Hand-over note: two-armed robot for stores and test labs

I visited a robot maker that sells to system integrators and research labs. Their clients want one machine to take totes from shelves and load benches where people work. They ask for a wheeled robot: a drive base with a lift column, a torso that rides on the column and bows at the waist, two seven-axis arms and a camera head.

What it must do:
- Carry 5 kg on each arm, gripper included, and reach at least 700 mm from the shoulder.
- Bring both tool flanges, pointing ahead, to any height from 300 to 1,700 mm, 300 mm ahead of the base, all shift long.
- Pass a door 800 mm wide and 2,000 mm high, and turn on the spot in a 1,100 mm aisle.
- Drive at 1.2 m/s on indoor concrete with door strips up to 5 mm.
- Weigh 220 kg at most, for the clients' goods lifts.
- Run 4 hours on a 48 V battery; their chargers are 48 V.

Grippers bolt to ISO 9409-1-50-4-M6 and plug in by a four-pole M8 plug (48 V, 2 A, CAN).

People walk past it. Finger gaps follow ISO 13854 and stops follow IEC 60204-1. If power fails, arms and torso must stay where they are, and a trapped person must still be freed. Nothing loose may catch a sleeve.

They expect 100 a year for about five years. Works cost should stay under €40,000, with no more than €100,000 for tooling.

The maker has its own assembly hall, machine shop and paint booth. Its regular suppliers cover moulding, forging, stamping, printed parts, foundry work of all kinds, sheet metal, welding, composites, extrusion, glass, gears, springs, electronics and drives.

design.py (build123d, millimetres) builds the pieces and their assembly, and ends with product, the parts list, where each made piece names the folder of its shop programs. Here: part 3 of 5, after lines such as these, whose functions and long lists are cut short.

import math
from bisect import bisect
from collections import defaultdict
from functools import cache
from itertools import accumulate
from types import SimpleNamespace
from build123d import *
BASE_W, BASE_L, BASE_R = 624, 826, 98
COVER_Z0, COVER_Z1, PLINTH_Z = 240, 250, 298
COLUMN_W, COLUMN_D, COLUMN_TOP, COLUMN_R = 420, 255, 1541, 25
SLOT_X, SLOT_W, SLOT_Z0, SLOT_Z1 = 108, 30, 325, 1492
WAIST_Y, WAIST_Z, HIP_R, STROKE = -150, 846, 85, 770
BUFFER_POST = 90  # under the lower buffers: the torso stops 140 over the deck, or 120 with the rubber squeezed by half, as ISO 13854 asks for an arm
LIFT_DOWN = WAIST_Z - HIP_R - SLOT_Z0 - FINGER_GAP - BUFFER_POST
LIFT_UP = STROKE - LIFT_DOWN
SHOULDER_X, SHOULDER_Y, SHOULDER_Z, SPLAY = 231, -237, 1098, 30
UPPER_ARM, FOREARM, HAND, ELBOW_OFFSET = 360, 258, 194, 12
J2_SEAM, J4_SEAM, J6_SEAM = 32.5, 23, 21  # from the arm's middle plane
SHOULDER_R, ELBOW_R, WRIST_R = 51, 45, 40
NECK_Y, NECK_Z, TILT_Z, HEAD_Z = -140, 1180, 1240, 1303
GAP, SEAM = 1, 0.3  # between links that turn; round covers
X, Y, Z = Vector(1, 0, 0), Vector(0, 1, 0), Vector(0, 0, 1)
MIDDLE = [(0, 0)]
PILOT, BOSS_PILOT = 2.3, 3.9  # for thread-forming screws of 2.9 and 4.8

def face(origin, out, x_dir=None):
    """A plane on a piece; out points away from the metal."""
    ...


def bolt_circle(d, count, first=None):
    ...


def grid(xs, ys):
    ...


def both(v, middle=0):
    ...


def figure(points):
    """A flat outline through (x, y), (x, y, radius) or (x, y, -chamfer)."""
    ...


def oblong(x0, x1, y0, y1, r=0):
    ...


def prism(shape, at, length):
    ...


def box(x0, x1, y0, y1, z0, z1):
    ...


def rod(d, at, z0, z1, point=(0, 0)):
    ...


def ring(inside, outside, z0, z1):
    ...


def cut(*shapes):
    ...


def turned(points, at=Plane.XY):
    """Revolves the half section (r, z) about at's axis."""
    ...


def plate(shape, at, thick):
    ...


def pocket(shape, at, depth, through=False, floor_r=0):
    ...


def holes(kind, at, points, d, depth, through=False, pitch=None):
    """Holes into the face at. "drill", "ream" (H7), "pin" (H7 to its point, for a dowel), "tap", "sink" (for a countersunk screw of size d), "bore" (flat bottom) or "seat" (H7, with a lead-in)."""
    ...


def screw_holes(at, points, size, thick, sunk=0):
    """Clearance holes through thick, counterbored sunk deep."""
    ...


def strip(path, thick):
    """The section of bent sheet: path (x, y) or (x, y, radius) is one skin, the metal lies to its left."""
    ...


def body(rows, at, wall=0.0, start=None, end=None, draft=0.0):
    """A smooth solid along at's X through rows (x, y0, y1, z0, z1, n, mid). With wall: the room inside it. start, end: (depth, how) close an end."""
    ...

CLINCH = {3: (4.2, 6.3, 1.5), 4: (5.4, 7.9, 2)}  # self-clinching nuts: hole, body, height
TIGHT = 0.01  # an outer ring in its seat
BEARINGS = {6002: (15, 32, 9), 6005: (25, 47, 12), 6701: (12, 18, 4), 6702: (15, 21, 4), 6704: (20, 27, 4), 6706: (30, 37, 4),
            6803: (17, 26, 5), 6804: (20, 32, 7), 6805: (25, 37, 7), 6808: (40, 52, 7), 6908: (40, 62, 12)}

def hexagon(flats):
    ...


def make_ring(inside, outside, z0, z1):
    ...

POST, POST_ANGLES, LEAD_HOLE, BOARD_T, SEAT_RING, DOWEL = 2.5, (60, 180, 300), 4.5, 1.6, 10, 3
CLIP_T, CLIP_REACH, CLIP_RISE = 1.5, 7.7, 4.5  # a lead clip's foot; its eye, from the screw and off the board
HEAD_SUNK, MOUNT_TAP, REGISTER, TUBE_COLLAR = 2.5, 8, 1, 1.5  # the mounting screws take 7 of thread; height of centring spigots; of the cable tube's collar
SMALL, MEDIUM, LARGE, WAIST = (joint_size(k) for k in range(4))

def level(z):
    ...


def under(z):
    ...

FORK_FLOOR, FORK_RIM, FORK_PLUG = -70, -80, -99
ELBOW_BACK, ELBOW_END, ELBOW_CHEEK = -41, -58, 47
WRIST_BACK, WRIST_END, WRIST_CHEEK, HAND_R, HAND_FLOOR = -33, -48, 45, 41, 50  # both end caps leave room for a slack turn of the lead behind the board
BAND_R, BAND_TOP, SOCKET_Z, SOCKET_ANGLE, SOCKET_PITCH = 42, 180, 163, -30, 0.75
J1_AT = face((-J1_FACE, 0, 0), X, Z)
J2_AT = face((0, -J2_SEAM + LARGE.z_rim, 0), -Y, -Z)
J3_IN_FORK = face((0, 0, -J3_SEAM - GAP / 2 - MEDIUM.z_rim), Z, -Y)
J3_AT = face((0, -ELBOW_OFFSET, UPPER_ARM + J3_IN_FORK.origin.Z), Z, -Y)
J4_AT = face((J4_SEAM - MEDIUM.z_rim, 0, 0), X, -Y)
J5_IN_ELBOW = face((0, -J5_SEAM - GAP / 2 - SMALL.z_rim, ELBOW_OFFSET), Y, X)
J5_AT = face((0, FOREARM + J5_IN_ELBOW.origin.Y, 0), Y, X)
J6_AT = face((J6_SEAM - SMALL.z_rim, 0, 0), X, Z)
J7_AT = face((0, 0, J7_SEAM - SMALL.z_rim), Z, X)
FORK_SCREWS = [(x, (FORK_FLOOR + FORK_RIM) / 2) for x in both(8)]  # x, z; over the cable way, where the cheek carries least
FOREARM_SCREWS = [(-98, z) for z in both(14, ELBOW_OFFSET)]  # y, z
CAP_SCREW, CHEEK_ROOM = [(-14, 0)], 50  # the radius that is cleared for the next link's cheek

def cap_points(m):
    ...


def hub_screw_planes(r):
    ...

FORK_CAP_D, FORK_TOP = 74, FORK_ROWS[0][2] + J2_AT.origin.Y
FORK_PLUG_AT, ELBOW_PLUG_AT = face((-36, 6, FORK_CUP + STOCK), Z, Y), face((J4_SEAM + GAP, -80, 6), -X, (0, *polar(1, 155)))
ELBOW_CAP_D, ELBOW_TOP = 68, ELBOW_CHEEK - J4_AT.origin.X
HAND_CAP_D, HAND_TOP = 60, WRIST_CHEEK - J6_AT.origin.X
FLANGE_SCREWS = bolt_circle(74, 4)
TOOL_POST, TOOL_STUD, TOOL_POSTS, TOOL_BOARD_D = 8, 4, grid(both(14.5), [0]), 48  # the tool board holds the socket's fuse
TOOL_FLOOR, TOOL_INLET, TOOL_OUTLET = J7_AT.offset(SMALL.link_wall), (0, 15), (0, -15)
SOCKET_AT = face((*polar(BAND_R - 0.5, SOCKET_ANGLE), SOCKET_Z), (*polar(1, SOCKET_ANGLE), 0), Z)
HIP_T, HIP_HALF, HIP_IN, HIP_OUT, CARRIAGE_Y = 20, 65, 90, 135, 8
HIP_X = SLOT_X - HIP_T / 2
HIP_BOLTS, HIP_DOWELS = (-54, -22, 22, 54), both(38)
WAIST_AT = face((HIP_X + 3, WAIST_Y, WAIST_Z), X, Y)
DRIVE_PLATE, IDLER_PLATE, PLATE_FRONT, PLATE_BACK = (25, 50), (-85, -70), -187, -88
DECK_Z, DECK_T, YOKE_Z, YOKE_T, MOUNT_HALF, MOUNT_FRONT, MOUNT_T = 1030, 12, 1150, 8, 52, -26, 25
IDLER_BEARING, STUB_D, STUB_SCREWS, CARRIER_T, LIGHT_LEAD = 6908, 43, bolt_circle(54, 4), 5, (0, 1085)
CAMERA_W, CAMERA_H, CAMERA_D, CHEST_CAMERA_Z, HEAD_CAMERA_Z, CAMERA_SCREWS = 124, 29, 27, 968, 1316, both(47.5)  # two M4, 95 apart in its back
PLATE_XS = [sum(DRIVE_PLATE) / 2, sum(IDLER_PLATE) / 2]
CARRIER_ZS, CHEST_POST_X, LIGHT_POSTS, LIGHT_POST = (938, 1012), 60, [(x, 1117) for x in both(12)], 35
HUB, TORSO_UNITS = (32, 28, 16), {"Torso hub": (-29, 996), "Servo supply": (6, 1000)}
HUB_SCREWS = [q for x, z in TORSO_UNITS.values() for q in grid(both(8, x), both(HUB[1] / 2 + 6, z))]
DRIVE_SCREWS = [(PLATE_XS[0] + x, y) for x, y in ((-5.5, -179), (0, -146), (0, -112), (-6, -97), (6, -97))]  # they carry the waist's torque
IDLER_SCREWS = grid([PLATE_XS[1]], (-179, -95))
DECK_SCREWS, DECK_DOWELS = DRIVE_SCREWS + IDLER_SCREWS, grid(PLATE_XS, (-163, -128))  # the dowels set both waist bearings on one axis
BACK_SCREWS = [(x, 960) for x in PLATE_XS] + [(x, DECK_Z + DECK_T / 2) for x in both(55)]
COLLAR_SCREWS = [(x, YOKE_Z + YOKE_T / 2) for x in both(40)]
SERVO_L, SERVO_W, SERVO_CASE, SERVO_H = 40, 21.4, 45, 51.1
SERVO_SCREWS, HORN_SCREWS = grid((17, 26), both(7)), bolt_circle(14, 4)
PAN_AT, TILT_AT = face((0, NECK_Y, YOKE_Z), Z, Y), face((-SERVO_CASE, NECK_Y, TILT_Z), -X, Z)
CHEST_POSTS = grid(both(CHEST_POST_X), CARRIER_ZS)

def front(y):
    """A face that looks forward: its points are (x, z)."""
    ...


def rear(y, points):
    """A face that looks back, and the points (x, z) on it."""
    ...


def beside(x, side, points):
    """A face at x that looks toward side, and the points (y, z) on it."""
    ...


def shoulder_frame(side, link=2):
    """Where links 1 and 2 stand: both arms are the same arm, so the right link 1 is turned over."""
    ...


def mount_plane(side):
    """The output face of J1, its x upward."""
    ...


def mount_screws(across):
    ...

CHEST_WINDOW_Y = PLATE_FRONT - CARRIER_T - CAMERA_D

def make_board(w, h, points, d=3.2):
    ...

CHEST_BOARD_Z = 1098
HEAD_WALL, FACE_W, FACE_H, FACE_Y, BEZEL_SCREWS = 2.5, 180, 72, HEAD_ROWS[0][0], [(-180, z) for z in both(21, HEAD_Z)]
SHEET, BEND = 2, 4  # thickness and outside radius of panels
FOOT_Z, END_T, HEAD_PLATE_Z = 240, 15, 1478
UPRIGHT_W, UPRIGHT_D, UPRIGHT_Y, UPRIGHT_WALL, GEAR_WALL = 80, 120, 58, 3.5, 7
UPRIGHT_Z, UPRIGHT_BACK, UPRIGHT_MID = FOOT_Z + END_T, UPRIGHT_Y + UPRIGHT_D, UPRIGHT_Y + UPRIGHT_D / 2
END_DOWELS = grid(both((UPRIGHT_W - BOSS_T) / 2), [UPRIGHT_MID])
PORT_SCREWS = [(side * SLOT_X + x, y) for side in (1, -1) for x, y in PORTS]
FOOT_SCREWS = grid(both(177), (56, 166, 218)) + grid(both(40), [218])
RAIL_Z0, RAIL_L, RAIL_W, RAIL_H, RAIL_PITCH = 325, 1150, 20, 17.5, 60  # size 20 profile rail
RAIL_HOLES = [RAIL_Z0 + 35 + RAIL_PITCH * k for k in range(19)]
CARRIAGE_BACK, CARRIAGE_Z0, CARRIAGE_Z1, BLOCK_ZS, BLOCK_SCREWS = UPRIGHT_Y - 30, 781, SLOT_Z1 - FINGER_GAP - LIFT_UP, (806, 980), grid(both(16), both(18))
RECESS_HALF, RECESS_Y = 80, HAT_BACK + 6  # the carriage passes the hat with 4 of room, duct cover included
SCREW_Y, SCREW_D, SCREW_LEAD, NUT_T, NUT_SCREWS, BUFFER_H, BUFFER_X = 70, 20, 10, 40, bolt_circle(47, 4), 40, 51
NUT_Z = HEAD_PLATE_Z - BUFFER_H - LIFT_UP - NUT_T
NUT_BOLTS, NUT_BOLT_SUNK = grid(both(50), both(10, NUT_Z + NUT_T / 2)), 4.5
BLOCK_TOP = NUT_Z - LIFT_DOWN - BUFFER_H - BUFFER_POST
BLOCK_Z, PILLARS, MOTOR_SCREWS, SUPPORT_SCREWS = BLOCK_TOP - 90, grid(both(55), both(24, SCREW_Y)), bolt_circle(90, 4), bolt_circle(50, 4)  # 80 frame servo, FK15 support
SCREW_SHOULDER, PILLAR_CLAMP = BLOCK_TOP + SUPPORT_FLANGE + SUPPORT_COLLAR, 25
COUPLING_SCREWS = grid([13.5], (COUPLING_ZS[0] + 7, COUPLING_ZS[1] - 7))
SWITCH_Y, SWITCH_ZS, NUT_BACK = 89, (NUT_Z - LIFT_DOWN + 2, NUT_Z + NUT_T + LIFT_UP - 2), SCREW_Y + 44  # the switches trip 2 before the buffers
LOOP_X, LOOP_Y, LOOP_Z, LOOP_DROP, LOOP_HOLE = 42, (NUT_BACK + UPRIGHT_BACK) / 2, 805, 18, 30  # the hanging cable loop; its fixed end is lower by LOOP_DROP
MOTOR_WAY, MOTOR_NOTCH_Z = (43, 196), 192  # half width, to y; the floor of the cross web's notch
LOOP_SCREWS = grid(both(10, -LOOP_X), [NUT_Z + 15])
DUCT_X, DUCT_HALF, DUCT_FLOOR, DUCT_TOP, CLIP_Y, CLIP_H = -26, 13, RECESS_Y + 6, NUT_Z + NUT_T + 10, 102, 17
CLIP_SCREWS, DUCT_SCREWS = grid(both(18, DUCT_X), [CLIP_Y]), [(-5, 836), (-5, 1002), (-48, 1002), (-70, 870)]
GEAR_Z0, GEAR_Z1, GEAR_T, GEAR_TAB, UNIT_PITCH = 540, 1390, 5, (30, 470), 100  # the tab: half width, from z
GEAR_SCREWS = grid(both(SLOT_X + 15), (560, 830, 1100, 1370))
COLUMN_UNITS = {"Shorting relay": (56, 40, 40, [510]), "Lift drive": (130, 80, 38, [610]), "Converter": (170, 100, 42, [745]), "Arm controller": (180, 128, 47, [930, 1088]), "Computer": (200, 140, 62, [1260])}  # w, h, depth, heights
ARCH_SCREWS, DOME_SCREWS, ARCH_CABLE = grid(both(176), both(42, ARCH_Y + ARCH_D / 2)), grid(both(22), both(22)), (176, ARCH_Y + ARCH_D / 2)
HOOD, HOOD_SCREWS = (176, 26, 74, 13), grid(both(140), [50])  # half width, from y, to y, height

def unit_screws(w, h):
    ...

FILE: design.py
def make_antenna_hood():
    half, y0, y1, high = HOOD
    with BuildPart() as p:
        plate(oblong(-half, half, y0, y1, 22), level(COLUMN_TOP), high)
        fillet(p.edges().group_by(Axis.Z)[-1], 11)
        cut(prism(oblong(46 - half, half - 46, y0 + 8, y1 - 8, 8), level(COLUMN_TOP), high - 3))
        holes("bore", under(COLUMN_TOP), [(x, -y) for x, y in HOOD_SCREWS], PILOT, 10)
    return p.part


# ---------------------------------------------------------------- base
FLOOR_Z, FLOOR_T, WEB_X, WEB_T, WEB_HALF, TOP_T = 34, 6, 165, 6, 390, 10
FLOOR_TOP, WEB_TOP, WEB_OUT = FLOOR_Z + FLOOR_T, FOOT_Z - TOP_T, WEB_X + WEB_T
CROSS_Y, CROSS_HOLE = 56, (153, 218)
WHEEL_D, WHEEL_X, WHEEL_W, PIVOT_Y, ARM_X, ARM_T = 200, 228, 45, -180, 174, 40  # both wheels trail their pivots
GEARBOX_L, PLANET_CARRIER_D, FLAT_MOTOR_D, FLAT_MOTOR_L, WHEEL_BRAKE_L = 78, 36, 90, 46, 42  # two-stage 60 gearbox, outer-rotor motor, brake with encoder
AXLE_Z, WHEEL_SCREWS, GEARBOX_SCREWS = WHEEL_D / 2, bolt_circle(54, 6), bolt_circle(70, 4)
# Each drive wheel bears 400 N, which leaves all casters down at full reach and in a controlled stop. A wheel drops 18 and rises 14.
SPRING_AT, SPRING_Z, SPRING_L, SPRING_FREE, SPRING_D, SPRING_WIRE, SPRING_COILS, BUMP = (ARM_X + ARM_T / 2, 110), AXLE_Z - 10, 85, 133, 34, 3.5, 12, 23
PIVOT_SCREWS, PIVOT_FLANGE, PIVOT_END = bolt_circle(44, 4), 10, ARM_X + ARM_T - WEB_OUT + 0.5
# The wheel shaft is located in its own two bearings, by shoulder, inner spacer and circlip. The gearbox shaft only drives it by the key, and is free along its axis.
GEARBOX_PILOT, ARM_LIP, SPACER_T, SHAFT_FREE = 3, 3, 4.9, 1.5  # outer rings and two spacers lie between pilot and lip with 0.2 of play; the gap at the gearbox shaft's shoulder
BEARING_XS = [ARM_X + ARM_T - ARM_LIP - BEARINGS[6005][2] - k * (BEARINGS[6005][2] + SPACER_T) for k in (0, 1)]
GROOVE_D, GROOVE_W, CIRCLIP_T = 23.9, 1.3, 1.2  # DIN 471 for a shaft of 25
TAIL_Y, TAIL_Z, SPRING_POST_SCREWS = 136, AXLE_Z - 28, bolt_circle(52, 3, 0)
# Each wheel spring presses its wheel down with 400 N. Raised, bowed and at full reach with both loads, 175 Nm still hold the rear casters down: they lift at 1.3 m/s2.
CASTER_X, CASTER_Y, CASTER_D, CASTER_TRAIL, SHELF_Z, SHELF_T = 232, 340, 75, 20, 100, 4
LIDAR_X, LIDAR_Y, LIDAR_Z, LIDAR_TOP, LIDAR_SCREWS = 226, 326, 193, 298, grid(both(20), both(20))
LIDAR_BRACKET_SCREWS = grid(both(20, LIDAR_Y), [165])
BATTERY, LUG_T, LUG_ZS = (145, 66, 376, 175), 10, (60, 195)  # half width, from y, to y, height
LUG_X = BATTERY[0] + 5  # four lugs on the webs guide it with 5 a side; its ears, with oversize holes, are screwed to the rear two
BATTERY_SCREWS, EAR_T = grid(both((LUG_X + WEB_X) / 2), (80, 175)), 3
BATTERY_Z, RUNNER_X = 53, 135  # on its runners the battery slides out over the contact edge
SKIRT_SPLIT, SKIRT_TOP, COVER_T, BUMPER_Z, BUMPER_H, BUMPER_T = 195, 247, 3, 30, 22, 8
END_TOP_TABS, END_LOW_TABS, FLANK_TOP_TAB, FLANK_LOW_TAB, SIDE_TOP_TAB, SIDE_LOW_TAB, TAB_IN = (-158, 0, 158), both(80), 248, 212, 93, 150, 17
PULL = (-135, 146, 22, 72)  # y, z, width, height
PLINTH_FOOT, PLINTH_TOP = (241, 303, 75), (221, 284, 52)  # half width, half length, corner
DECK, DECK_POSTS, DECK_TAPS = (180, -268, -12, 3), grid(both(84), (-182, -62)), grid(both(151), (-235, -136, -37))  # half width, from y, to y, thickness
BASE_UNITS = {"Wheel drive": (130, 80, 45, [(0, -120)]), "Contactor": (60, 50, 70, [(-122, -250), (126, -105)]), "Main fuse": (44, 70, 36, [(122, -250)]),
              "Safety controller": (110, 56, 90, [(-70, -338)]), "Braking resistor": (120, 40, 22, [(75, -338)])}
EDGE_CLAMP, EDGE_SCREWS = (158, 254), grid(both(30, 206) + (206,), [FLOOR_Z + FLOOR_T / 2])  # where the two contact edges meet: from y, to y
LIDAR_RIM_SCREWS = bolt_circle(76, 4, 0)
LIDAR_COVER_SCREWS = [(side * LIDAR_X + x, side * LIDAR_Y + y) for side in (1, -1) for x, y in LIDAR_RIM_SCREWS]
POWER_BOARD, POWER_BOARD_Y, POWER_POST, RISER_HOLE, RISER_D = (150, 86, grid(both(68), both(36))), -244, 12, (120, 8), 44
STOP_HOLE, STOP_HOLE_D, RELEASE_INLET = (-RISER_HOLE[0], RISER_HOLE[1]), 30, (-53, -33)  # the stop lines rise apart from the power; the brake release's plug on the power board
POWER_TERMINALS = [(-45, -12), (45, -12), (-30, 30), (30, 30), (0, -32), (0, 30)]  # plus, minus, wheel drive, lift and right arm, braking resistor, left arm and waist
FUSE_AT, FUSE_PEG, FUSE_PEG_D = (3.6, 22), (1.25, 6.4), 2.4  # ATO blade fuse holder: its first pin from the outlet, its peg from that pin
RIM_X, RIM_Y = BASE_W / 2 - TAB_IN, BASE_L / 2 - TAB_IN
COVER_SCREWS = grid(END_TOP_TABS, both(RIM_Y)) + grid(both(RIM_X), both(FLANK_TOP_TAB)) + grid(both(RIM_X - 8), both(SIDE_TOP_TAB))
SKIRT_SCREWS = grid(END_LOW_TABS, both(RIM_Y)) + grid(both(RIM_X), both(FLANK_LOW_TAB) + both(SIDE_LOW_TAB))


def make_power_board():
    outlets = [(x, y, 1 if y > 0 else -1) for x, y in POWER_TERMINALS[2:]]
    with BuildPart() as p:
        add(make_board(*POWER_BOARD))
        holes("bore", level(BOARD_T), [(x + FUSE_AT[0] + FUSE_PEG[0] * way, y + (FUSE_PEG[1] - FUSE_AT[1]) * way) for x, y, way in outlets], FUSE_PEG_D, BOARD_T)
    return p.part


def plan(grow=0):
    return oblong(*both(BASE_W / 2 + grow), *both(BASE_L / 2 + grow), BASE_R + grow)

def make_floor_plate():
    top = level(FLOOR_TOP)
    with BuildPart() as p:
        plate(plan(), level(FLOOR_Z), FLOOR_T)
        cut(*[prism(oblong(*both(58, side * 230), -95, 95, 10), top, -FLOOR_T) for side in (1, -1)], prism(oblong(-120, 120, 100, 340, 30), top, -FLOOR_T))
        cut(*[prism(oblong(*both(33, x), -30, 30, 10), top, -FLOOR_T) for x in both(ARM_X - GEARBOX_L - FLAT_MOTOR_L / 2)])  # the motors drop into these
        holes("drill", top, grid(both(CASTER_X), both(CASTER_Y)), 121, FLOOR_T, True)
        holes("tap", top, SKIRT_SCREWS + [(x + a, y + b) for w, h, _, places in BASE_UNITS.values() for x, y in places for a, b in unit_screws(w, h)], 4, FLOOR_T, True)
        holes("tap", top, [(x, y + POWER_BOARD_Y) for x, y in POWER_BOARD[2]], 3, FLOOR_T, True)
        holes("sink", under(FLOOR_Z), [(x, -y) for x, y in DECK_POSTS], 6, FLOOR_T)
        for side in (1, -1):
            holes("tap", *beside(side * BASE_W / 2, side, [(side * y, z) for y, z in EDGE_SCREWS]), 3, 8)
    return p.part


def make_web():
    """The left one; shifted across, it is the right one."""
    at, z0, z1, way = Plane.YZ.offset(WEB_OUT), FLOOR_TOP, WEB_TOP, FLAT_MOTOR_D / 2 + 3
    with BuildPart() as p:
        plate(figure([(-WEB_HALF, z0), (-way, z0), (-way, AXLE_Z + 52, 10), (way, AXLE_Z + 52, 10), (way, z0), (WEB_HALF, z0), (WEB_HALF, z1 - 25, 10), (260, z1), (-260, z1), (-WEB_HALF, z1 - 25, 10)]), Plane.YZ.offset(WEB_X), WEB_T)
        holes("drill", at, [(PIVOT_Y, AXLE_Z)], 20.3, WEB_T, True)
        holes("tap", at, [(PIVOT_Y + y, AXLE_Z + z) for y, z in PIVOT_SCREWS], 6, WEB_T, True)
        holes("tap", at, [(side * y, z) for y, z in LIDAR_BRACKET_SCREWS for side in (1, -1)], 5, WEB_T, True)
    return p.part


def make_cross_web():
    half = [(WEB_X, FLOOR_TOP, 0), (WEB_X, WEB_TOP, 0), (MOTOR_WAY[0], WEB_TOP, 0), (MOTOR_WAY[0], MOTOR_NOTCH_Z, 6)]
    with BuildPart() as p:
        plate(figure(half + [(-x, z, r) for x, z, r in half[::-1]]), front(CROSS_Y), WEB_T)
        cut(*[prism(oblong(*both(44, x), 80, 180, 20), front(CROSS_Y), WEB_T) for x in both(90)])
        holes("drill", front(CROSS_Y - WEB_T), [CROSS_HOLE], 16, WEB_T, True)
    return p.part


def make_battery_runner():
    with BuildPart() as p:
        plate(figure([(70, FLOOR_TOP), (370, FLOOR_TOP), (370, BATTERY_Z - 4), (355, BATTERY_Z), (70, BATTERY_Z)]), Plane.YZ.offset(-WEB_T / 2), WEB_T)
    return p.part


def make_battery_lug():
    """The rear left one."""
    with BuildPart() as p:
        plate(oblong(LUG_X, WEB_X, *LUG_ZS), front(BATTERY[2]), LUG_T)
        holes("tap", *rear(BATTERY[2], BATTERY_SCREWS[2:]), 6, LUG_T, True)
    return p.part


def make_top_plate():
    with BuildPart() as p:
        plate(oblong(-232, 232, -40, 250, 15), level(WEB_TOP), TOP_T)
        way = [(MOTOR_WAY[0], 24, 10), (MOTOR_WAY[0], 75, 10), (130, 75, 20), (130, MOTOR_WAY[1], 20)]
        cut(prism(figure(way + [(-x, y, r) for x, y, r in way[::-1]]), level(WEB_TOP), TOP_T))
        holes("tap", level(FOOT_Z), FOOT_SCREWS, 10, TOP_T, True)
        holes("drill", level(FOOT_Z), [RISER_HOLE], RISER_D, TOP_T, True)
        holes("drill", level(FOOT_Z), [STOP_HOLE], STOP_HOLE_D, TOP_T, True)
        for side in (1, -1):
            holes("drill", level(FOOT_Z), [(side * SPRING_AT[0], SPRING_AT[1])], SPRING_D + 4.5, TOP_T, True)
            holes("tap", level(FOOT_Z), [(side * (SPRING_AT[0] + x), SPRING_AT[1] + y) for x, y in SPRING_POST_SCREWS], 5, TOP_T, True)
    return p.part


def make_caster_shelf():
    """Drawn on the caster's axis; it runs toward -x to the web."""
    with BuildPart() as p:
        extrude(Plane.YZ.offset(WEB_OUT - CASTER_X) * strip([(-45, SHELF_Z + 40), (-45, SHELF_Z, 2 * SHELF_T), (45, SHELF_Z, 2 * SHELF_T), (45, SHELF_Z + 40)], SHELF_T), CASTER_X - WEB_OUT + 32, dir=X)
        screw_holes(level(SHELF_Z + SHELF_T), MIDDLE, 12, SHELF_T)
    return p.part


def make_caster_stem():
    with BuildPart() as p:
        turned([(0, SHELF_Z - 16), (14, SHELF_Z - 16), (14, SHELF_Z - 13), (10, SHELF_Z - 13), (10, SHELF_Z - 7), (26, SHELF_Z - 7), (26, SHELF_Z), (6, SHELF_Z), (6, SHELF_Z + 25, -1), (0, SHELF_Z + 25)])
    return p.part


def make_caster_fork():
    top, axle = SHELF_Z - 7.1, face((0, CASTER_TRAIL, CASTER_D / 2), X)
    leg = figure([(-22, top - 5), (24, top - 5), (CASTER_TRAIL + 14, CASTER_D / 2 - 11, 10), (CASTER_TRAIL - 14, CASTER_D / 2 - 11, 10)])
    with BuildPart() as p:
        plate(oblong(-19, 19, -24, 26, 4), level(top - 5.8), 5.8)
        add([prism(leg, Plane.YZ.offset(x), 3) for x in (-18.1, 15.1)] + [rod(10, axle, -18, 18)])
        holes("bore", level(top), MIDDLE, 20.1, 5.8)
    return p.part


def make_caster_wheel():
    with BuildPart() as p:
        turned([(5.05, -15), (11, -15), (11, -12.5), (CASTER_D / 2, -12.5, 4), (CASTER_D / 2, 12.5, 4), (11, 12.5), (11, 15), (5.05, 15)])
    return p.part


def make_nut(d, flats, high):
    with BuildPart() as p:
        plate(hexagon(flats), Plane.XY, high)
        holes("bore", level(high), MIDDLE, d, high)
    return p.part


def make_lock_nut():
    with BuildPart() as p:
        add(make_nut(12, 18, 10.8))
        turned([(6, 10.8), (8.45, 10.8), (8.45, 14.4, -1.2), (6, 14.4)])
    return p.part


def make_swing_arm(side):
    """The right one is the left one's mirror image, drawn turned half round."""
    (_, outside, _), outer, inner = BEARINGS[6005], face((ARM_X + ARM_T, 0, AXLE_Z), X), face((ARM_X, 0, AXLE_Z), -X)
    front_half = lambda way: [(y, AXLE_Z + way * z, r) for y, z, r in ((PIVOT_Y - 22, 22, 20), (-62, 22, 15), (-40, 38, 8), (40, 38, 8))]
    shape = [*front_half(-1), (56, TAIL_Z, 15), (TAIL_Y, TAIL_Z), (TAIL_Y, SPRING_Z + 4, 5), (62, SPRING_Z + 4, 15), *front_half(1)[::-1]]
    with BuildPart() as p:
        plate(figure([(side * y, *rest) for y, *rest in shape][::side]), Plane.YZ.offset(ARM_X), ARM_T)
        holes("seat", outer, [(side * PIVOT_Y, 0)], 23, ARM_T, True)
        holes("seat", inner, MIDDLE, 50, GEARBOX_PILOT)
        holes("seat", inner.offset(-GEARBOX_PILOT), MIDDLE, outside - TIGHT, ARM_T - GEARBOX_PILOT - ARM_LIP)
        holes("bore", outer, MIDDLE, outside - 5, ARM_LIP, True)
        holes("tap", inner, GEARBOX_SCREWS, 5, 12)
        holes("bore", level(SPRING_Z + 4), [(SPRING_AT[0], side * SPRING_AT[1])], SPRING_D + 2, 4)
    return p.part


def make_pivot_pin():
    """Drawn along z from the web's outer face."""
    back = -WEB_T - PIVOT_FLANGE
    with BuildPart() as p:
        turned([(0, back), (29, back, -0.5), (29, -WEB_T, -0.5), (9.98, -WEB_T), (9.98, PIVOT_END, -1), (0, PIVOT_END)])
        holes("tap", level(PIVOT_END), MIDDLE, 8, 16)
        screw_holes(under(back), PIVOT_SCREWS, 6, PIVOT_FLANGE)
    return p.part


def make_pivot_bush():
    with BuildPart() as p:
        turned([(10.01, 0.1), (15, 0.1), (15, ARM_X - WEB_OUT), (11.52, ARM_X - WEB_OUT), (11.52, ARM_X + ARM_T - WEB_OUT), (10.01, ARM_X + ARM_T - WEB_OUT)])
    return p.part


KEY_W, KEY_R = 5, 9.3  # DIN 6885 for a shaft of 14


def make_wheel_shaft():
    """Along z, at the base's x."""
    z, end, clip, seat = ARM_X + ARM_T, ARM_X + GEARBOX_PILOT + SHAFT_FREE, BEARING_XS[1], 12.505
    groove = [(seat, clip - GROOVE_W), (GROOVE_D / 2, clip - GROOVE_W), (GROOVE_D / 2, clip), (seat, clip)]
    with BuildPart() as p:
        turned([(7, end), (seat, end, -0.5), *groove, (seat, z - ARM_LIP), (15.5, z - ARM_LIP), (15.5, z + 3), (34, z + 3, -0.5), (34, WHEEL_X, -0.5), (14.98, WHEEL_X), (14.98, WHEEL_X + 6, -0.5), (7, WHEEL_X + 6)])
        cut(box(0, KEY_R, -KEY_W / 2, KEY_W / 2, 0, 300))
        holes("tap", level(WHEEL_X), WHEEL_SCREWS, 6, WHEEL_X - z - 3, True)
    return p.part


def make_bearing_spacer():
    return make_ring(42, 46.9, -SPACER_T, 0)


def make_inner_spacer():
    return make_ring(25.2, 30.5, -SPACER_T, 0)


def make_circlip():
    """Its lugs are left off."""
    with BuildPart() as p:
        turned(ring(GROOVE_D, GROOVE_D + 6, -CIRCLIP_T, 0))
        cut(box(-20, 0, -1.5, 1.5, -2, 1))
    return p.part


def make_drive_wheel():
    z0, z1, r = WHEEL_X, WHEEL_X + WHEEL_W, WHEEL_D / 2
    with BuildPart() as p:
        turned([(15, z0), (r, z0, 5), (r, z1, 5), (r - 20, z1), (r - 22, z0 + 8, 4), (15, z0 + 8)])
        screw_holes(level(z0 + 8), WHEEL_SCREWS, 6, 8)
    return p.part


def make_wheel_motor():
    gear, r = ARM_X - GEARBOX_L, FLAT_MOTOR_D / 2
    motor = gear - FLAT_MOTOR_L
    with BuildPart() as p:
        turned([(0, motor - WHEEL_BRAKE_L), (30, motor - WHEEL_BRAKE_L, -2), (30, motor), (r, motor, -2), (r, gear, -2), (29.5, gear),
                (29.5, ARM_X), (24.98, ARM_X), (24.98, ARM_X + GEARBOX_PILOT, -0.4), (20, ARM_X + GEARBOX_PILOT), (20, ARM_X + 2), (0, ARM_X + 2)])
        plate(oblong(-31, 31, -31, 31, 4), level(ARM_X - 8), 8)
        screw_holes(level(ARM_X), GEARBOX_SCREWS, 5, 8)
        holes("bore", level(ARM_X + 2), MIDDLE, 17.1, 32)
        cut(rod(PLANET_CARRIER_D + 0.2, level(ARM_X), -30, -18))
    return p.part


def make_wheel_motor_shaft():
    """With the planet carrier, by which the gearbox holds it."""
    with BuildPart() as p:
        turned([(0, ARM_X - 29.9), (PLANET_CARRIER_D / 2, ARM_X - 29.9), (PLANET_CARRIER_D / 2, ARM_X - 18.1), (8.5, ARM_X - 18.1), (8.5, ARM_X + GEARBOX_PILOT), (6.98, ARM_X + GEARBOX_PILOT), (6.98, ARM_X + 38, -0.5), (0, ARM_X + 38)])
        add(box(0, KEY_R - 0.3, 0.02 - KEY_W / 2, KEY_W / 2 - 0.02, ARM_X + 9, ARM_X + 34))
        holes("bore", level(ARM_X + 38), MIDDLE, 5, 14)
    return p.part


def make_spring_post():
    top, r = SPRING_Z + SPRING_L, SPRING_D / 2
    with BuildPart() as p:
        turned([(0, SPRING_Z + BUMP), (r - SPRING_WIRE - 0.5, SPRING_Z + BUMP), (r - SPRING_WIRE - 0.5, top), (r + 2, top, -0.5), (r + 2, FOOT_Z), (32, FOOT_Z), (32, FOOT_Z + 5, -0.5), (0, FOOT_Z + 5)])
        screw_holes(level(FOOT_Z + 5), SPRING_POST_SCREWS, 5, 5)
    return p.part


def make_battery():
    half, y0, y1, high = BATTERY
    with BuildPart() as p:
        plate(oblong(-half, half, y0, y1, 6), level(BATTERY_Z), high)
        plate(oblong(*both(WEB_X - 2), *LUG_ZS, 3), front(y1 + EAR_T), EAR_T)
        plate(strip([(-60, y1), (-60, y1 + 30, 12), (60, y1 + 30, 12), (60, y1)], -6), level(130), 16)  # handle
        add([rod(16, front(y0), 0, 7, (x, 170)) for x in (60, 95)])
        holes("drill", *rear(y1 + EAR_T, BATTERY_SCREWS), 9, EAR_T, True)
    return p.part


def make_lidar_bracket():
    with BuildPart() as p:
        extrude(front(LIDAR_Y + 31) * strip([(LIDAR_X + 31, LIDAR_Z), (WEB_OUT, LIDAR_Z, BEND), (WEB_OUT, 153)], SHEET), 62, dir=-Y)
        screw_holes(face((LIDAR_X, LIDAR_Y, LIDAR_Z), Z), LIDAR_SCREWS, 4, SHEET)
        screw_holes(Plane.YZ.offset(WEB_OUT + SHEET), LIDAR_BRACKET_SCREWS, 5, SHEET)
    return p.part


def make_corner_lidar():
    rim, neck, top = COVER_Z1 - COVER_T - LIDAR_Z, COVER_Z1 + 4 - LIDAR_Z, LIDAR_TOP - LIDAR_Z
    with BuildPart() as p:
        plate(oblong(-30, 30, -30, 30, 6), Plane.XY, 50)
        turned([(0, 50), (30, 50), (30, neck, -1), (27, neck), (23.5, top, 3), (0, top)])
        turned([(0, 50), (42, 50), (42, rim), (0, rim)])
        holes("bore", level(rim), LIDAR_RIM_SCREWS, 3, rim - 50)
        holes("bore", under(0), LIDAR_SCREWS, 4, 8)
    return p.part


def tabs(wall, inward, places, top, length=TAB_IN + 9):
    """Tabs that are bent inward from a skirt's top or bottom edge; wall is a point on its outside."""
    z, way = (SKIRT_TOP, -1) if top else (FLOOR_TOP, 1)
    for place in places:
        at = face(Vector(wall) + inward.cross(Z) * (place - 11), inward.cross(Z), inward)
        extrude(at * strip([(0, z + way * (BEND + 2)), (0, z, BEND), (length, z)], way * SHEET), 22, dir=at.z_dir)


def skirt_holes(mine):
    holes("drill", level(SKIRT_TOP), [q for q in COVER_SCREWS if mine(*q)], CLINCH[4][0], SHEET, True)
    screw_holes(level(FLOOR_TOP + SHEET), [q for q in SKIRT_SCREWS if mine(*q)], 4, SHEET)


def make_end_skirt():
    x, y, end = BASE_W / 2, -BASE_L / 2, -SKIRT_SPLIT - 0.5
    with BuildPart() as p:
        extrude(level(FLOOR_TOP + BEND) * strip([(-x, end), (-x, y, BASE_R), (x, y, BASE_R), (x, end)], SHEET), SKIRT_TOP - FLOOR_TOP - 2 * BEND, dir=Z)
        tabs((0, y), Y, END_TOP_TABS, True)
        tabs((0, y), Y, END_LOW_TABS, False)
        for side in (1, -1):
            tabs((side * x, -FLANK_TOP_TAB), -X * side, [0], True)
            tabs((side * x, -FLANK_LOW_TAB), -X * side, [0], False)
        skirt_holes(lambda a, b: b < end)
    return p.part


def make_side_skirt(side):
    x, (y, z, w, h) = side * BASE_W / 2, PULL
    at = Plane.YZ.offset(x - (side + 1) / 2 * SHEET)
    with BuildPart() as p:
        plate(oblong(*both(SKIRT_SPLIT - 0.5), FLOOR_TOP + BEND, SKIRT_TOP - BEND), at, SHEET)
        tabs((x, 0), -X * side, both(SIDE_TOP_TAB), True, TAB_IN + 17)
        tabs((x, 0), -X * side, both(SIDE_LOW_TAB), False)
        cut(prism(oblong(*both(w / 2, y), *both(h / 2, z), 4), at, SHEET))
        skirt_holes(lambda a, b: a * side > 0 and abs(b) < SKIRT_SPLIT)
    return p.part


def make_skirt_pull():
    """A finger recess; z points into the base from the skirt's inner face."""
    _, _, w, h = PULL
    with BuildPart() as p:
        plate(oblong(*both(w / 2 + 7), *both(h / 2 + 7), 6), Plane.XY, 2)
        plate(oblong(*both(w / 2 + 2), *both(h / 2 + 2), 6), level(2), 8)
        pocket(oblong(*both(w / 2), *both(h / 2), 4), under(0), 8)
    return p.part


def cover_form(inset, z0=COVER_Z0):
    """The base cover as a solid; with inset, the tool that it is formed over."""
    lean, top = math.tan(math.radians(3)), COVER_Z1 - inset
    with BuildPart() as p:
        loft([level(z) * plan(4.6 - inset - (z - COVER_Z0) * lean) for z in (z0, top)], ruled=True)
        fillet(p.edges().group_by(Axis.Z)[-1], 6.5 - inset)
        loft([level(z - inset) * oblong(*both(w - 0.66 * inset), *both(l - 0.66 * inset), r - 0.66 * inset) for z, (w, l, r) in ((COVER_Z1, PLINTH_FOOT), (PLINTH_Z, PLINTH_TOP))], ruled=True)
        fillet(p.edges().group_by(Axis.Z)[-1], 8 - inset)
        fillet([e for e in p.edges() if abs(e.center().Z - top) < 0.01 and e.bounding_box().size.Z < 0.01 and abs(e.center().X) < PLINTH_FOOT[0] + 1 and abs(e.center().Y) < PLINTH_FOOT[1] + 1], 6 + inset)
    return p.part


def make_base_cover():
    """It clears the column, and slides up it for service: then skirts, battery and drive units come out. The deck plate closes a hatch over the electrics."""
    play = 2.5
    x, y = COLUMN_W / 2 + play, COLUMN_D + SHEET + play
    with BuildPart() as p:
        add(cover_form(0))
        cut(cover_form(COVER_T, COVER_Z0 - 1))
        pocket(figure([(-x, -play, 5.5), (x, -play, 5.5), (x, y, 12), (-x, y, 12)]), level(PLINTH_Z), COVER_T + 2, True)
        pocket(oblong(*both(DECK[0] - 14), DECK[1] + 14, DECK[2] - 34, 28), level(PLINTH_Z), COVER_T, True)
        holes("bore", level(COVER_Z1), [(side * LIDAR_X, side * LIDAR_Y) for side in (1, -1)], 63, COVER_T, True)
        screw_holes(level(COVER_Z1), COVER_SCREWS, 4, COVER_T)
        screw_holes(level(COVER_Z1), LIDAR_COVER_SCREWS, 3, COVER_T)
    return p.part


def make_deck_plate():
    half, y0, y1, thick = DECK
    with BuildPart() as p:
        plate(figure([(-half, y0, 42), (half, y0, 42), (half, y1, 8), (-half, y1, 8)]), level(PLINTH_Z), thick)
        screw_holes(level(PLINTH_Z + thick), DECK_POSTS, 6, thick)
        holes("tap", level(PLINTH_Z + thick), DECK_TAPS, 4, thick, True)
    return p.part


def make_bumper():
    with BuildPart() as p:
        plate(plan(BUMPER_T), level(BUMPER_Z), BUMPER_H)
        fillet(p.edges().filter_by(Axis.Z, reverse=True), 5)
        cut(prism(plan(), level(0), 100), box(0, 400, EDGE_CLAMP[0] - 0.5, 500, 0, 100), box(-400, 0, -EDGE_CLAMP[1] - 0.5, 500, 0, 100))
    return p.part


def make_edge_clamp():
    """It closes the joint of the two contact edges."""
    x = BASE_W / 2
    with BuildPart() as p:
        plate(figure([(x, BUMPER_Z), (x + BUMPER_T, BUMPER_Z, 2), (x + BUMPER_T, BUMPER_Z + BUMPER_H, 4), (x, BUMPER_Z + BUMPER_H)]), front(EDGE_CLAMP[1]), EDGE_CLAMP[1] - EDGE_CLAMP[0])
        screw_holes(*beside(x + BUMPER_T, 1, EDGE_SCREWS), 3, BUMPER_T, 4)
    return p.part


# ---------------------------------------------------------------- layout and order of assembly
# All screws in metal are set with medium thread lock; those of the joints are class 12.9.
# The M3 screws that hold a cartridge in a casting are tightened to 1.4 Nm (2.4 kN): their 7 of thread bear 4.5 kN, and twelve of them carry 180 Nm by friction.
HOME, HALF_TURN = Location(), Rot(0, 0, 180)
SIDES = {"left": 1, "right": -1}
PLACES, BODIES = defaultdict(list), defaultdict(list)
JOINS, JOINTS, COUPLES, DRIVES, STOPS, SPRINGS, TOOLS, WHEELS, CARTRIDGES = ([] for _ in range(9))
NORMS = {"Cap screw": "ISO4762", "Button screw": "ISO7380", "Sunk screw": "ISO10642", "Blanking screw": "ISO4026", "Tapping screw": "TAPPING"}


def spot(at, point=(0, 0)):
    return (at.location if isinstance(at, Plane) else at) * Pos(*point)


def numbers(v):
    return [round(c, 4) + 0 for c in v]


class Bench:
    """A group that is put together aside. Places and ways are given in its frame; a way leads from the piece's place outward."""

    def __init__(self, name, body, frame=HOME, steps=None):
        self.name, self.body, self.frame, self.steps = name, body, spot(frame), [] if steps is None else steps

    def view(self, frame=HOME, body=None):
        return Bench(self.name, body or self.body, frame, self.steps)

    def point(self, p):
        return numbers((self.frame * Pos(Vector(p))).position)

    def way(self, v):
        return (self.frame * Pos(v)).position - self.frame.position

    def lay(self, kind, at=HOME, body=None):
        PLACES[kind].append(self.frame * spot(at))
        BODIES[body or self.body].append(name := f"{kind}-{len(PLACES[kind])}")
        return name

    def step(self, names, *ways):
        moves = [self.way(v) for v in ways]
        how = {"path": [numbers(v) for v in moves]} if len(moves) > 1 else {"from": numbers(moves[0].normalized()), "travel": round(moves[0].length)} if moves else {}
        self.steps.append({"put": names, **how})
        return names

    def put(self, kind, at=HOME, *ways, body=None, **joins):
        name, = self.step([self.lay(kind, at, body)], *ways)
        JOINS.extend([name, other, how] for how, others in joins.items() for other in ([others] if isinstance(others, str) else others))
        return name

    def several(self, kind, at, points, travel=30, body=None, then=()):
        return self.step([self.lay(kind, spot(at, point), body) for point in points], at.z_dir * travel, *then)

    def screws(self, d, length, at, points, head="Cap screw", body=None, deep=0, then=()):
        return self.several(f"{head} {'M' * (head != 'Tapping screw')}{d}x{length}", at, points, length + 10 + deep, body, then)

    def bearing(self, size, at, way, inner, outer):
        return self.step([self.lay(f"Bearing {size} {part} ring", at, body) for part, body in (("inner", inner), ("outer", outer))], way)

    def bush(self, d, at, point, sheet):
        self.put(f"Cable bush {d}", spot(at, point), at.z_dir * 20, press=sheet)  # it snaps in; its barbs are left off

    def clinch(self, d, at, points, sheet):
        JOINS.extend([nut, sheet, "press"] for nut in self.several(f"Clinch nut M{d}", at, points, 10))

    def take(self, group, *ways):
        self.steps.append({"group": group.name, "steps": group.steps})
        self.step([f"@{group.name}"], *ways)

    def joint(self, name, on, moves, at, axis, span=None, kind="hinge", **words):
        JOINTS.append({"name": name, "type": kind, "on": on, "moves": moves, "at": self.point(at), "axis": numbers(self.way(axis)), **({"range": numbers(span)} if span else {}), **words})


def cartridge(name, m, frame, out_frame, housing, output, clipped):
    """A joint cartridge: its case belongs to the body housing, its flange to the body output. clipped: a soldered lead leaves it through its own tube."""
    rotor, up, down, n = f"{name} rotor", Z * (20 - m.z_board), Z * -50, m.size
    case, spindle = Bench(f"{name} cartridge", housing, frame), Bench(f"{name} spindle", rotor, frame)
    out = case.view(out_frame, output)
    can = case.put(f"Motor housing {n}")
    stator = case.put(f"Stator {n}", HOME, up, glue=can)
    shaft = spindle.put(f"Rotor shaft {n}")
    magnets = spindle.put(f"Rotor {n}", HOME, -up, glue=shaft)
    fore, aft = (spindle.bearing(m.bearing, level(z), way, rotor, housing) for z, way in ((m.z_front, up), (m.z_rear - m.bearing_t, down)))
    case.take(spindle, up)
    lid = case.put(f"Bearing plate {n}", HOME, up, press=fore[1])
    case.put(f"Shaft seal {n}", HOME, up, press=lid)
    sleeve = case.put(f"Tail sleeve {n}", HOME, down, body=rotor, glue=shaft)
    wave, flex, rigid, *_ = case.step([case.lay(f"Wave generator {n}", body=rotor), case.lay(f"Flexspline {n}"), out.lay(f"Rigid ring {n}"), case.lay(f"Roller outer ring {n}"), out.lay(f"Roller inner ring {n}")], up)
    case.screws(m.bolt, m.clamp_screw, level(m.z_heads), m.clamp_points)
    case.put(f"Tube seal {n}", HOME, up, body=rotor, press=wave)
    flange = out.put(f"Output flange {n}", HOME, up)
    out.put(f"Dowel {DOWEL}x{m.dowel_l}", spot(level(DOWEL - m.dowel_l), m.dowel_point[0]), up, press=[flange, rigid])
    tube = out.put(f"Cable tube {n}", HOME, up, glue=flange)
    tail = level(m.z_sleeve)
    inner, outer = case.step([out.lay(f"Bearing {m.tube_bearing} inner ring", tail), case.lay(f"Bearing {m.tube_bearing} outer ring", tail, rotor)], down)
    _, disc = case.step([case.lay(f"Brake {n}"), case.lay(f"Brake disc {n}", body=rotor)], down)
    case.several(f"Board post {n}", under(m.z_wall - 1.5), m.post_points)
    case.put(f"Motor encoder ring {n}", HOME, down, body=rotor, glue=sleeve)
    out.put(f"Output encoder ring {n}", HOME, down, glue=tube)
    case.put(f"Driver board {n}", under(m.z_board), down)
    *plain, last = m.post_points
    case.screws(POST, 6, under(m.z_board - BOARD_T), plain if clipped else m.post_points)
    if clipped:
        case.several(f"Lead clip {n}", under(m.z_board - BOARD_T), [last])
        case.screws(POST, 8, under(m.z_board - BOARD_T - CLIP_T), [last])
    CARTRIDGES.append((m, housing, frame))
    JOINS.extend([[fore[0], shaft, "press"], [aft[0], shaft, "press"], [aft[1], can, "press"], [wave, shaft, "glue"], [disc, sleeve, "glue"], [inner, tube, "glue"], [outer, sleeve, "press"]])
    return case, [stator, magnets], wave, flex, rigid


def fit_joint(link, seat, name, m, at, out_frame, on, moves, axis, span):
    """Seats a cartridge in the link on the bench, and lists its axis. The flexspline is held and the rigid ring turns, so the ratio is one more than the unit's."""
    inverted = link.body == moves
    case, motor, wave, flex, rigid = cartridge(name, m, link.frame * spot(at), out_frame, link.body, on if inverted else moves, m in (MEDIUM, LARGE) and not inverted)
    link.take(case, at.z_dir * (20 - m.z_board))
    link.screws(m.bolt, m.mount_screw, at.offset(m.z_heads - HEAD_SUNK), m.mount_points)
    if seat:
        link.put(f"Lip seal {m.size}", at, at.z_dir * 30, press=seat)
    link.joint(name, on, moves, at.origin, axis, span)
    link.joint(f"{name} rotor", link.body, f"{name} rotor", at.origin, axis)
    COUPLES.append({"follows": f"{name} rotor", "drive": name, "ratio": (m.ratio + 1) * (-1 if inverted else 1), "between": [wave, flex if inverted else rigid], "unit": True})
    DRIVES.append({"joint": name, "by": motor, "rated": m.rated, "peak": m.peak, "speed": m.speed, "brake": True})


def bolt_on(link, m, at):
    link.screws(m.bolt, m.link_screw, at.offset(m.link_wall), m.out_points)


def close_cheek(link, kind, at, top, length):
    link.put(kind, HOME, at.z_dir * 30)
    link.screws(3, length, at.offset(top - 2), CAP_SCREW, "Button screw")


def close_barrel(link, kind, m, back):
    link.put(kind, HOME, X * -30)
    link.screws(3, 8, face((back - 3, 0, 0), -X, Y), cap_points(m))


def link_frames(side):
    """Links 1 to 7."""
    elbow = Pos(side * SHOULDER_X, SHOULDER_Y + ELBOW_OFFSET, SHOULDER_Z - UPPER_ARM)
    wrist = elbow * Pos(0, -FOREARM, ELBOW_OFFSET)
    return [None, shoulder_frame(side, 1), shoulder_frame(side), elbow, elbow, wrist, wrist, wrist]


def build_arm(name, side):
    """From the wrist inward. Each cap and cover goes on after the lead under it is plugged in."""
    frames, links = link_frames(side), [f"{name} link {k}" for k in range(8)]
    _, shoulder, fork, upper, elbow, forearm, hand = (Bench(link, link, frame or HOME) for link, frame in zip(links[:7], frames))
    tool = hand.view(frames[7], links[7])
    fit_joint(hand, hand.put("Wrist link"), f"{name} J7", SMALL, J7_AT, frames[7] * spot(J7_AT), links[6], links[7], Z, (-175, 175))
    tool.put("Tool band", HOME, Z * 30)
    bolt_on(tool, SMALL, J7_AT)
    tool.several("Tool board post", TOOL_FLOOR, TOOL_POSTS, 45)
    tool.several("Tool board", TOOL_FLOOR.offset(TOOL_POST), MIDDLE, 40)
    tool.screws(POST, 6, TOOL_FLOOR.offset(TOOL_POST + BOARD_T), TOOL_POSTS, deep=20)
    tool.several("Tool socket", SOCKET_AT.offset(-3), MIDDLE)
    TOOLS.append({"on": tool.put("Tool flange", HOME, Z * 30), "at": tool.point((0, 0, HAND)), "payload_kg": 5})
    tool.screws(4, 8, level(BAND_TOP + 3), FLANGE_SCREWS)

    seat = forearm.put("Forearm")
    fit_joint(forearm, seat, f"{name} J6", SMALL, J6_AT, frames[6] * spot(J6_AT), links[5], links[6], X, (-15, 195))
    fit_joint(forearm, seat, f"{name} J5", SMALL, J5_AT, frames[4] * spot(J5_IN_ELBOW), links[4], links[5], Y, (-175, 175))
    forearm.take(hand, X * 110)
    bolt_on(forearm.view(frames[6], links[6]), SMALL, J6_AT)
    close_barrel(forearm, "Wrist end cap", SMALL, WRIST_BACK)
    close_cheek(forearm.view(frames[6], links[6]), "Wrist cap", J6_AT, HAND_TOP, 14)

    seat = elbow.put("Elbow link")
    elbow.take(forearm, Y * -40)
    bolt_on(elbow, SMALL, J5_IN_ELBOW)
    elbow.put("Arm plug", ELBOW_PLUG_AT, X * -60, glue=seat)

    seat = upper.put("Upper arm")
    fit_joint(upper, seat, f"{name} J4", MEDIUM, J4_AT, frames[4] * spot(J4_AT), links[3], links[4], X, (-40, 135))
    fit_joint(upper, seat, f"{name} J3", MEDIUM, J3_AT, frames[2] * spot(J3_IN_FORK), links[2], links[3], Z, both(175, -side * SPLAY))
    upper.take(elbow, X * 120)
    joined = upper.view(frames[4], links[4])
    bolt_on(joined, MEDIUM, J4_AT)
    joined.put("Elbow cover", HOME, X * -80)
    joined.screws(3, 8, *beside(J4_SEAM + GAP - 3, -1, FOREARM_SCREWS))
    close_cheek(joined, "Elbow cap", J4_AT, ELBOW_TOP, 12)
    close_barrel(upper, "Elbow end cap", MEDIUM, ELBOW_BACK)

    fit_joint(shoulder, shoulder.put("Shoulder link"), f"{name} J2", LARGE, J2_AT, frames[2] * spot(J2_AT), links[1], links[2], Y * -side, (-15, 195))
    seat = fork.put("Fork link")
    fork.screws(4, 5, face((SHOULDER_R - 0.3, 0, FORK_PLUG), X), MIDDLE, "Blanking screw")
    fork.take(upper, Z * -40)
    bolt_on(fork, MEDIUM, J3_IN_FORK)
    fork.put("Arm plug", FORK_PLUG_AT, Z * 10, X * 20, Z * 30, glue=seat)
    fork.take(shoulder, Y * 130)
    bolt_on(fork, LARGE, J2_AT)
    close_cheek(fork, "Fork cap", J2_AT, FORK_TOP, 20)
    return fork


def fit_servo(bench, name, at, on, moves, axis, span, *ways):
    motor = bench.step([bench.lay("Servo case", at, on), bench.lay("Servo horn", at, moves)], *ways)
    bench.joint(name, on, moves, at.origin, axis, span)
    DRIVES.append({"joint": name, "by": motor, "rated": 2, "peak": 4, "speed": 60, "brake": False})


def fit_camera(bench, y, z, wall, head="Cap screw"):
    bench.put("Depth camera", spot(front(y), (0, z)), Y * -40)
    bench.screws(4, wall + 5, *rear(y + wall, grid(CAMERA_SCREWS, [z])), head)


def fit_head(torso):
    neck, head, visor = torso.view(body="neck"), Bench("head", "head"), Bench("visor", "head")
    neck.put("Neck", HOME, Z * 40)
    neck.screws(2.5, 8, PAN_AT.offset(SERVO_H - SERVO_CASE + 4), HORN_SCREWS)
    fit_servo(neck, "head tilt", TILT_AT, "neck", "head", X, (-35, 35), X * 7, Z * 60)
    neck.screws(2.5, 8, TILT_AT.offset(3), SERVO_SCREWS)
    shell = head.put("Head shell")
    visor.put("Head bezel")
    fit_camera(visor, FACE_Y + CAMERA_D + 1, HEAD_CAMERA_Z, 3)
    head.take(visor, Y * -50)
    for side in (1, -1):
        head.screws(2.9, 19, *beside(side * 93, side, BEZEL_SCREWS), "Tapping screw")
        head.put("Head cap", Pos(0, 0, HEAD_Z) * Rot(0, 90 - 90 * side, 0) * Pos(0, 0, -HEAD_Z), X * 30 * side, glue=shell)
    torso.take(head, Z * 80)
    torso.screws(2.5, 8, TILT_AT.offset(SERVO_H - SERVO_CASE + 3), HORN_SCREWS, body="head")

def build_torso():
    torso, drive, idler, yoke, carrier, chest, collar = (Bench(name, "torso") for name in ("torso", "waist drive", "waist idler", "yoke", "carrier", "chest", "collar"))
    torso.put("Shoulder deck")
    seat = idler.put("Idler plate")
    pivot, outer = idler.bearing(IDLER_BEARING, face((IDLER_PLATE[0], WAIST_Y, WAIST_Z), X), X * -30, "carriage", "torso")
    JOINS.append([outer, seat, "press"])
    torso.take(idler, Z * -40)
    torso.screws(6, 20, level(DECK_Z + DECK_T - 6), IDLER_SCREWS)
    JOINS.extend([pin, seat, "press"] for pin in torso.several("Dowel 6x20", level(DECK_Z - 9.5), DECK_DOWELS[2:], 40))
    for side in SIDES.values():
        torso.put("Shoulder mount", mount_plane(side), Z * 60)
    torso.screws(6, 16, under(DECK_Z + 6), [(x, -y) for x, y in mount_screws(38)])
    seat = drive.put("Drive plate")
    fit_joint(drive, None, "waist", WAIST, WAIST_AT, WAIST_AT, "carriage", "torso", X, (0, 60))
    torso.take(drive, Z * -40)
    JOINS.extend([pin, seat, "press"] for pin in torso.several("Dowel 6x20", level(DECK_Z - 9.5), DECK_DOWELS[:2], 40))
    torso.screws(6, 20, level(DECK_Z + DECK_T - 6), DRIVE_SCREWS, deep=120)
    for name, side in SIDES.items():
        mount, link = torso.view(mount_plane(side)), f"{name} link 1"
        fit_joint(mount, None, f"{name} J1", LARGE, Plane.XY, shoulder_frame(side, 1) * spot(J1_AT), "torso", link, Z * -side, (-175, 175))
        mount.view(shoulder_frame(side, 1), link).put("Shoulder hub", HOME, X * 30)
        bolt_on(mount.view(shoulder_frame(side, 1), link), LARGE, J1_AT)
    yoke.put("Neck yoke")
    fit_servo(yoke, "head pan", PAN_AT, "torso", "neck", Z, (-90, 90), Z * -30)
    yoke.screws(2.5, 10, PAN_AT.offset(YOKE_T - 3), SERVO_SCREWS)
    torso.take(yoke, Z * 70)
    torso.screws(5, 12, level(YOKE_Z + YOKE_T - 5), mount_screws(40))

    y = PLATE_FRONT - CARRIER_T
    carrier.bush(10, front(y), LIGHT_LEAD, carrier.put("Camera carrier"))
    fit_camera(carrier, y, CHEST_CAMERA_Z, CARRIER_T, "Sunk screw")
    for kind, point in TORSO_UNITS.items():
        carrier.several(kind, *rear(PLATE_FRONT, [point]))
    carrier.screws(4, 6, *rear(PLATE_FRONT + 2, HUB_SCREWS))
    carrier.several("Light post", front(y), LIGHT_POSTS)
    carrier.put("Chest light board", spot(front(y - LIGHT_POST), (0, CHEST_BOARD_Z)), Y * -30)
    carrier.screws(3, 6, front(y - LIGHT_POST - BOARD_T), LIGHT_POSTS)
    torso.take(carrier, Y * -60)
    torso.screws(4, 10, front(y), grid(PLATE_XS, CARRIER_ZS))
    for name, side in SIDES.items():
        link = torso.view(shoulder_frame(side, 1), f"{name} link 1")
        link.take(build_arm(name, side), X * 60)
        for at in hub_screw_planes(SHOULDER_R - 0.55):
            link.screws(5, 14, at, MIDDLE, "Sunk screw")
        fork = torso.view(shoulder_frame(side), f"{name} link 2")
        fork.put("Fork cover", HOME, Y * 120)
        fork.screws(3, 8, *rear(4 - J2_SEAM - GAP, FORK_SCREWS))

    shell = chest.put("Chest")
    chest.put("Chest bezel", spot(front(CHEST_WINDOW_Y + 5), (0, CHEST_CAMERA_Z)), Y * -50, glue=shell)
    chest.put("Chest bar", HOME, Y * -30, glue=shell)
    torso.take(chest, Y * -150)
    torso.screws(4.8, 16, *rear(PLATE_FRONT, CHEST_POSTS), "Tapping screw")
    torso.put("Torso back", HOME, Y * 130)
    torso.screws(4, 10, *rear(PLATE_BACK + 3, BACK_SCREWS))
    shell = collar.put("Collar")
    collar.put("Chest chevron", HOME, Y * -30, glue=shell)
    torso.take(collar, Z * 110)
    torso.screws(3, 10, *rear(-96, COLLAR_SCREWS))
    fit_head(torso)
    return torso, pivot


def hip_frame(side):
    return face((side * HIP_X, WAIST_Y, WAIST_Z), X * side, Y)


def fit_loop_bracket(bench, screw_length, *behind):
    bracket = bench.put("Loop bracket", HOME, Y * 30)
    bench.screws(4, screw_length, *rear(NUT_BACK + SHEET, LOOP_SCREWS))
    bench.put("Cable clamp", Pos(-LOOP_X, LOOP_Y, LOOP_Z + SHEET), Z * 20, press=bracket)  # its groove sits on the sheet
    if behind:
        bench.bush(LOOP_HOLE, face((-LOOP_X, NUT_BACK + SHEET, WAIST_Z), Y), MIDDLE[0], [bracket, *behind])


def build_lift():
    column, drive, carriage = Bench("column", "base"), Bench("lift drive", "base", Pos(0, SCREW_Y, 0)), Bench("carriage", "carriage")
    column.put("Foot plate")
    for x in both(SLOT_X):
        post = Bench(f"upright {'left' if x > 0 else 'right'}", "base", Pos(x, 0, 0))
        upright = post.put("Upright")
        post.put("Rail", Pos(0, UPRIGHT_Y, 0), Y * -40)
        post.screws(5, 16, front(UPRIGHT_Y + 8.5 - RAIL_H), grid([0], RAIL_HOLES))
        for z in BLOCK_ZS:
            post.put("Rail block", Pos(0, UPRIGHT_Y, z), Z * (HEAD_PLATE_Z + 60 - z), body="carriage")
        for z in SWITCH_ZS * (x > 0):
            at = face((-UPRIGHT_W / 2, SWITCH_Y, z), -X)
            post.several("Limit switch", at, MIDDLE)
            post.screws(3, 6, at.offset(2.5), grid(both(7), [0]))
        JOINS.extend([pin, upright, "press"] for pin in post.several("Dowel 6x20", under(UPRIGHT_Z + 9.5), [(a, -b) for a, b in END_DOWELS]))
        JOINS.extend([pin, upright, "press"] for pin in post.several("Dowel 6x20", level(HEAD_PLATE_Z - 9.5), END_DOWELS))
        column.take(post, Z * 40)
    column.screws(8, 25, under(FOOT_Z + 8.5), [(x, -y) for x, y in PORT_SCREWS])
    column.several("Pillar", level(UPRIGHT_Z), PILLARS)
    column.screws(6, 20, under(FOOT_Z + 7), [(x, -y) for x, y in PILLARS])

    block, rider = drive.view(), drive.view(body="carriage")
    block.put("Drive block")
    _, sleeve = drive.step([drive.lay("Screw support", level(BLOCK_TOP)), drive.lay("Support sleeve", level(BLOCK_TOP), "lift screw")], Z * 30)
    drive.screws(5, 20, level(BLOCK_TOP + 10), SUPPORT_SCREWS)
    screw, nut = drive.step([drive.lay("Ball screw", body="lift screw"), drive.lay("Ball nut", level(NUT_Z), "carriage")], Z * 80)
    hub = drive.view(Pos(0, SCREW_Y, BLOCK_Z), "lift screw")
    coupling = hub.put("Coupling", HOME, Z * -70, clamp=screw)
    motor = drive.step([drive.lay("Lift motor", level(BLOCK_Z)), drive.lay("Lift motor shaft", level(BLOCK_Z), "lift screw")], Z * -50)
    drive.screws(6, 20, under(BLOCK_Z - 8), MOTOR_SCREWS)
    hub.screws(4, 12, *rear(5, COUPLING_SCREWS), deep=34)  # with both shafts in
    drive.several("Buffer post", level(BLOCK_TOP), grid(both(BUFFER_X), [0]))
    low = drive.several("Buffer", level(BLOCK_TOP + BUFFER_POST), grid(both(BUFFER_X), [0]))
    bracket = rider.put("Nut bracket", HOME, Z * 560)
    drive.screws(6, 20, under(NUT_Z - 10), NUT_SCREWS, body="carriage")
    fit_loop_bracket(rider, 10)
    rider.put("Cable clip", HOME, Z * 30)
    rider.screws(3, 25, level(NUT_Z + NUT_T + CLIP_H), CLIP_SCREWS)
    column.take(drive, Z * 20, Y * -160)
    for way in (1, -1):  # from behind and from the front, past the buffers on their posts
        column.screws(6, 40, level(BLOCK_Z + PILLAR_CLAMP), [q for q in PILLARS if (q[1] - SCREW_Y) * way > 0], deep=70, then=[Y * 160 * way])

    carriage.put("Carriage")
    for name, side in SIDES.items():
        hip = carriage.put(f"{name.title()} hip bracket", hip_frame(side), Y * -30)
        JOINS.extend([pin, hip, "press"] for pin in carriage.several("Dowel 6x20", *rear(CARRIAGE_Y - 9.5, [(side * SLOT_X, WAIST_Z + z) for z in HIP_DOWELS]), 40))
    carriage.screws(8, 25, *rear(CARRIAGE_BACK - 8.5, grid(both(SLOT_X), [WAIST_Z + z for z in HIP_BOLTS])))
    column.take(carriage, Y * -60)
    column.screws(5, 20, front(CARRIAGE_Y + 6), [(x + a, z + b) for x, z in grid(both(SLOT_X), BLOCK_ZS) for a, b in BLOCK_SCREWS], body="carriage")
    column.screws(8, 20, front(RECESS_Y + NUT_BOLT_SUNK), NUT_BOLTS, "Button screw", "carriage")
    column.put("Duct cover", HOME, Y * -30, body="carriage")
    column.screws(3, 8, front(RECESS_Y - SHEET), DUCT_SCREWS, "Sunk screw", "carriage")

    head, top = Bench("column head", "base"), HEAD_PLATE_Z + END_T
    seat = head.put("Head plate")
    high = head.several("Buffer", under(HEAD_PLATE_Z), grid(both(BUFFER_X), [-SCREW_Y]))
    head.several("Roof post", level(top), ARCH_SCREWS)
    head.screws(6, 30, under(HEAD_PLATE_Z), [(x, -y) for x, y in ARCH_SCREWS])
    column.take(head, Z * 80)
    column.screws(8, 25, level(top - 8.5), PORT_SCREWS)
    inner, outer = column.bearing(6002, Pos(0, SCREW_Y, top - BEARINGS[6002][2]), Z * 30, "lift screw", "base")
    # The sleeve is drawn against the screw's shoulder by its lock nut, and the top bearing can creep on its journal as the column warms
    JOINS.extend([[sleeve, screw, "press"], [inner, screw, "press"], [outer, seat, "press"], [coupling, motor[1], "clamp"]])
    column.joint("lift", "base", "carriage", (0, SCREW_Y, NUT_Z), Z, (-LIFT_DOWN, LIFT_UP), "slide", after={f"{name} J1": 60 for name in SIDES})  # at the bottom, hanging arms would meet the deck
    column.joint("lift screw", "base", "lift screw", (0, SCREW_Y, NUT_Z), Z)
    COUPLES.append({"follows": "lift screw", "drive": "lift", "ratio": -360 / SCREW_LEAD, "between": [screw, nut], "unit": True})
    DRIVES.append({"joint": "lift", "by": motor, "rated": 1300, "peak": 3900, "speed": 150, "brake": True})
    STOPS.extend({"joint": "lift", "at": at, "between": [bracket, buffers[0]]} for at, buffers in zip((-LIFT_DOWN, LIFT_UP), (low, high)))

    gear, y = Bench("gear plate", "base"), UPRIGHT_BACK + GEAR_T
    fit_loop_bracket(gear.view(Pos(0, 2 * LOOP_Y, -LOOP_DROP) * HALF_TURN), 6, gear.put("Gear plate"))
    for kind, (w, h, _, zs) in COLUMN_UNITS.items():
        gear.several(kind, *rear(y, grid([0], zs)))
        gear.screws(4, 6, *rear(y + 2, [(a, z + b) for z in zs for a, b in unit_screws(w, h)]))
    column.take(gear, Y * 80)
    column.screws(4, 12, *rear(y, GEAR_SCREWS))
    return column
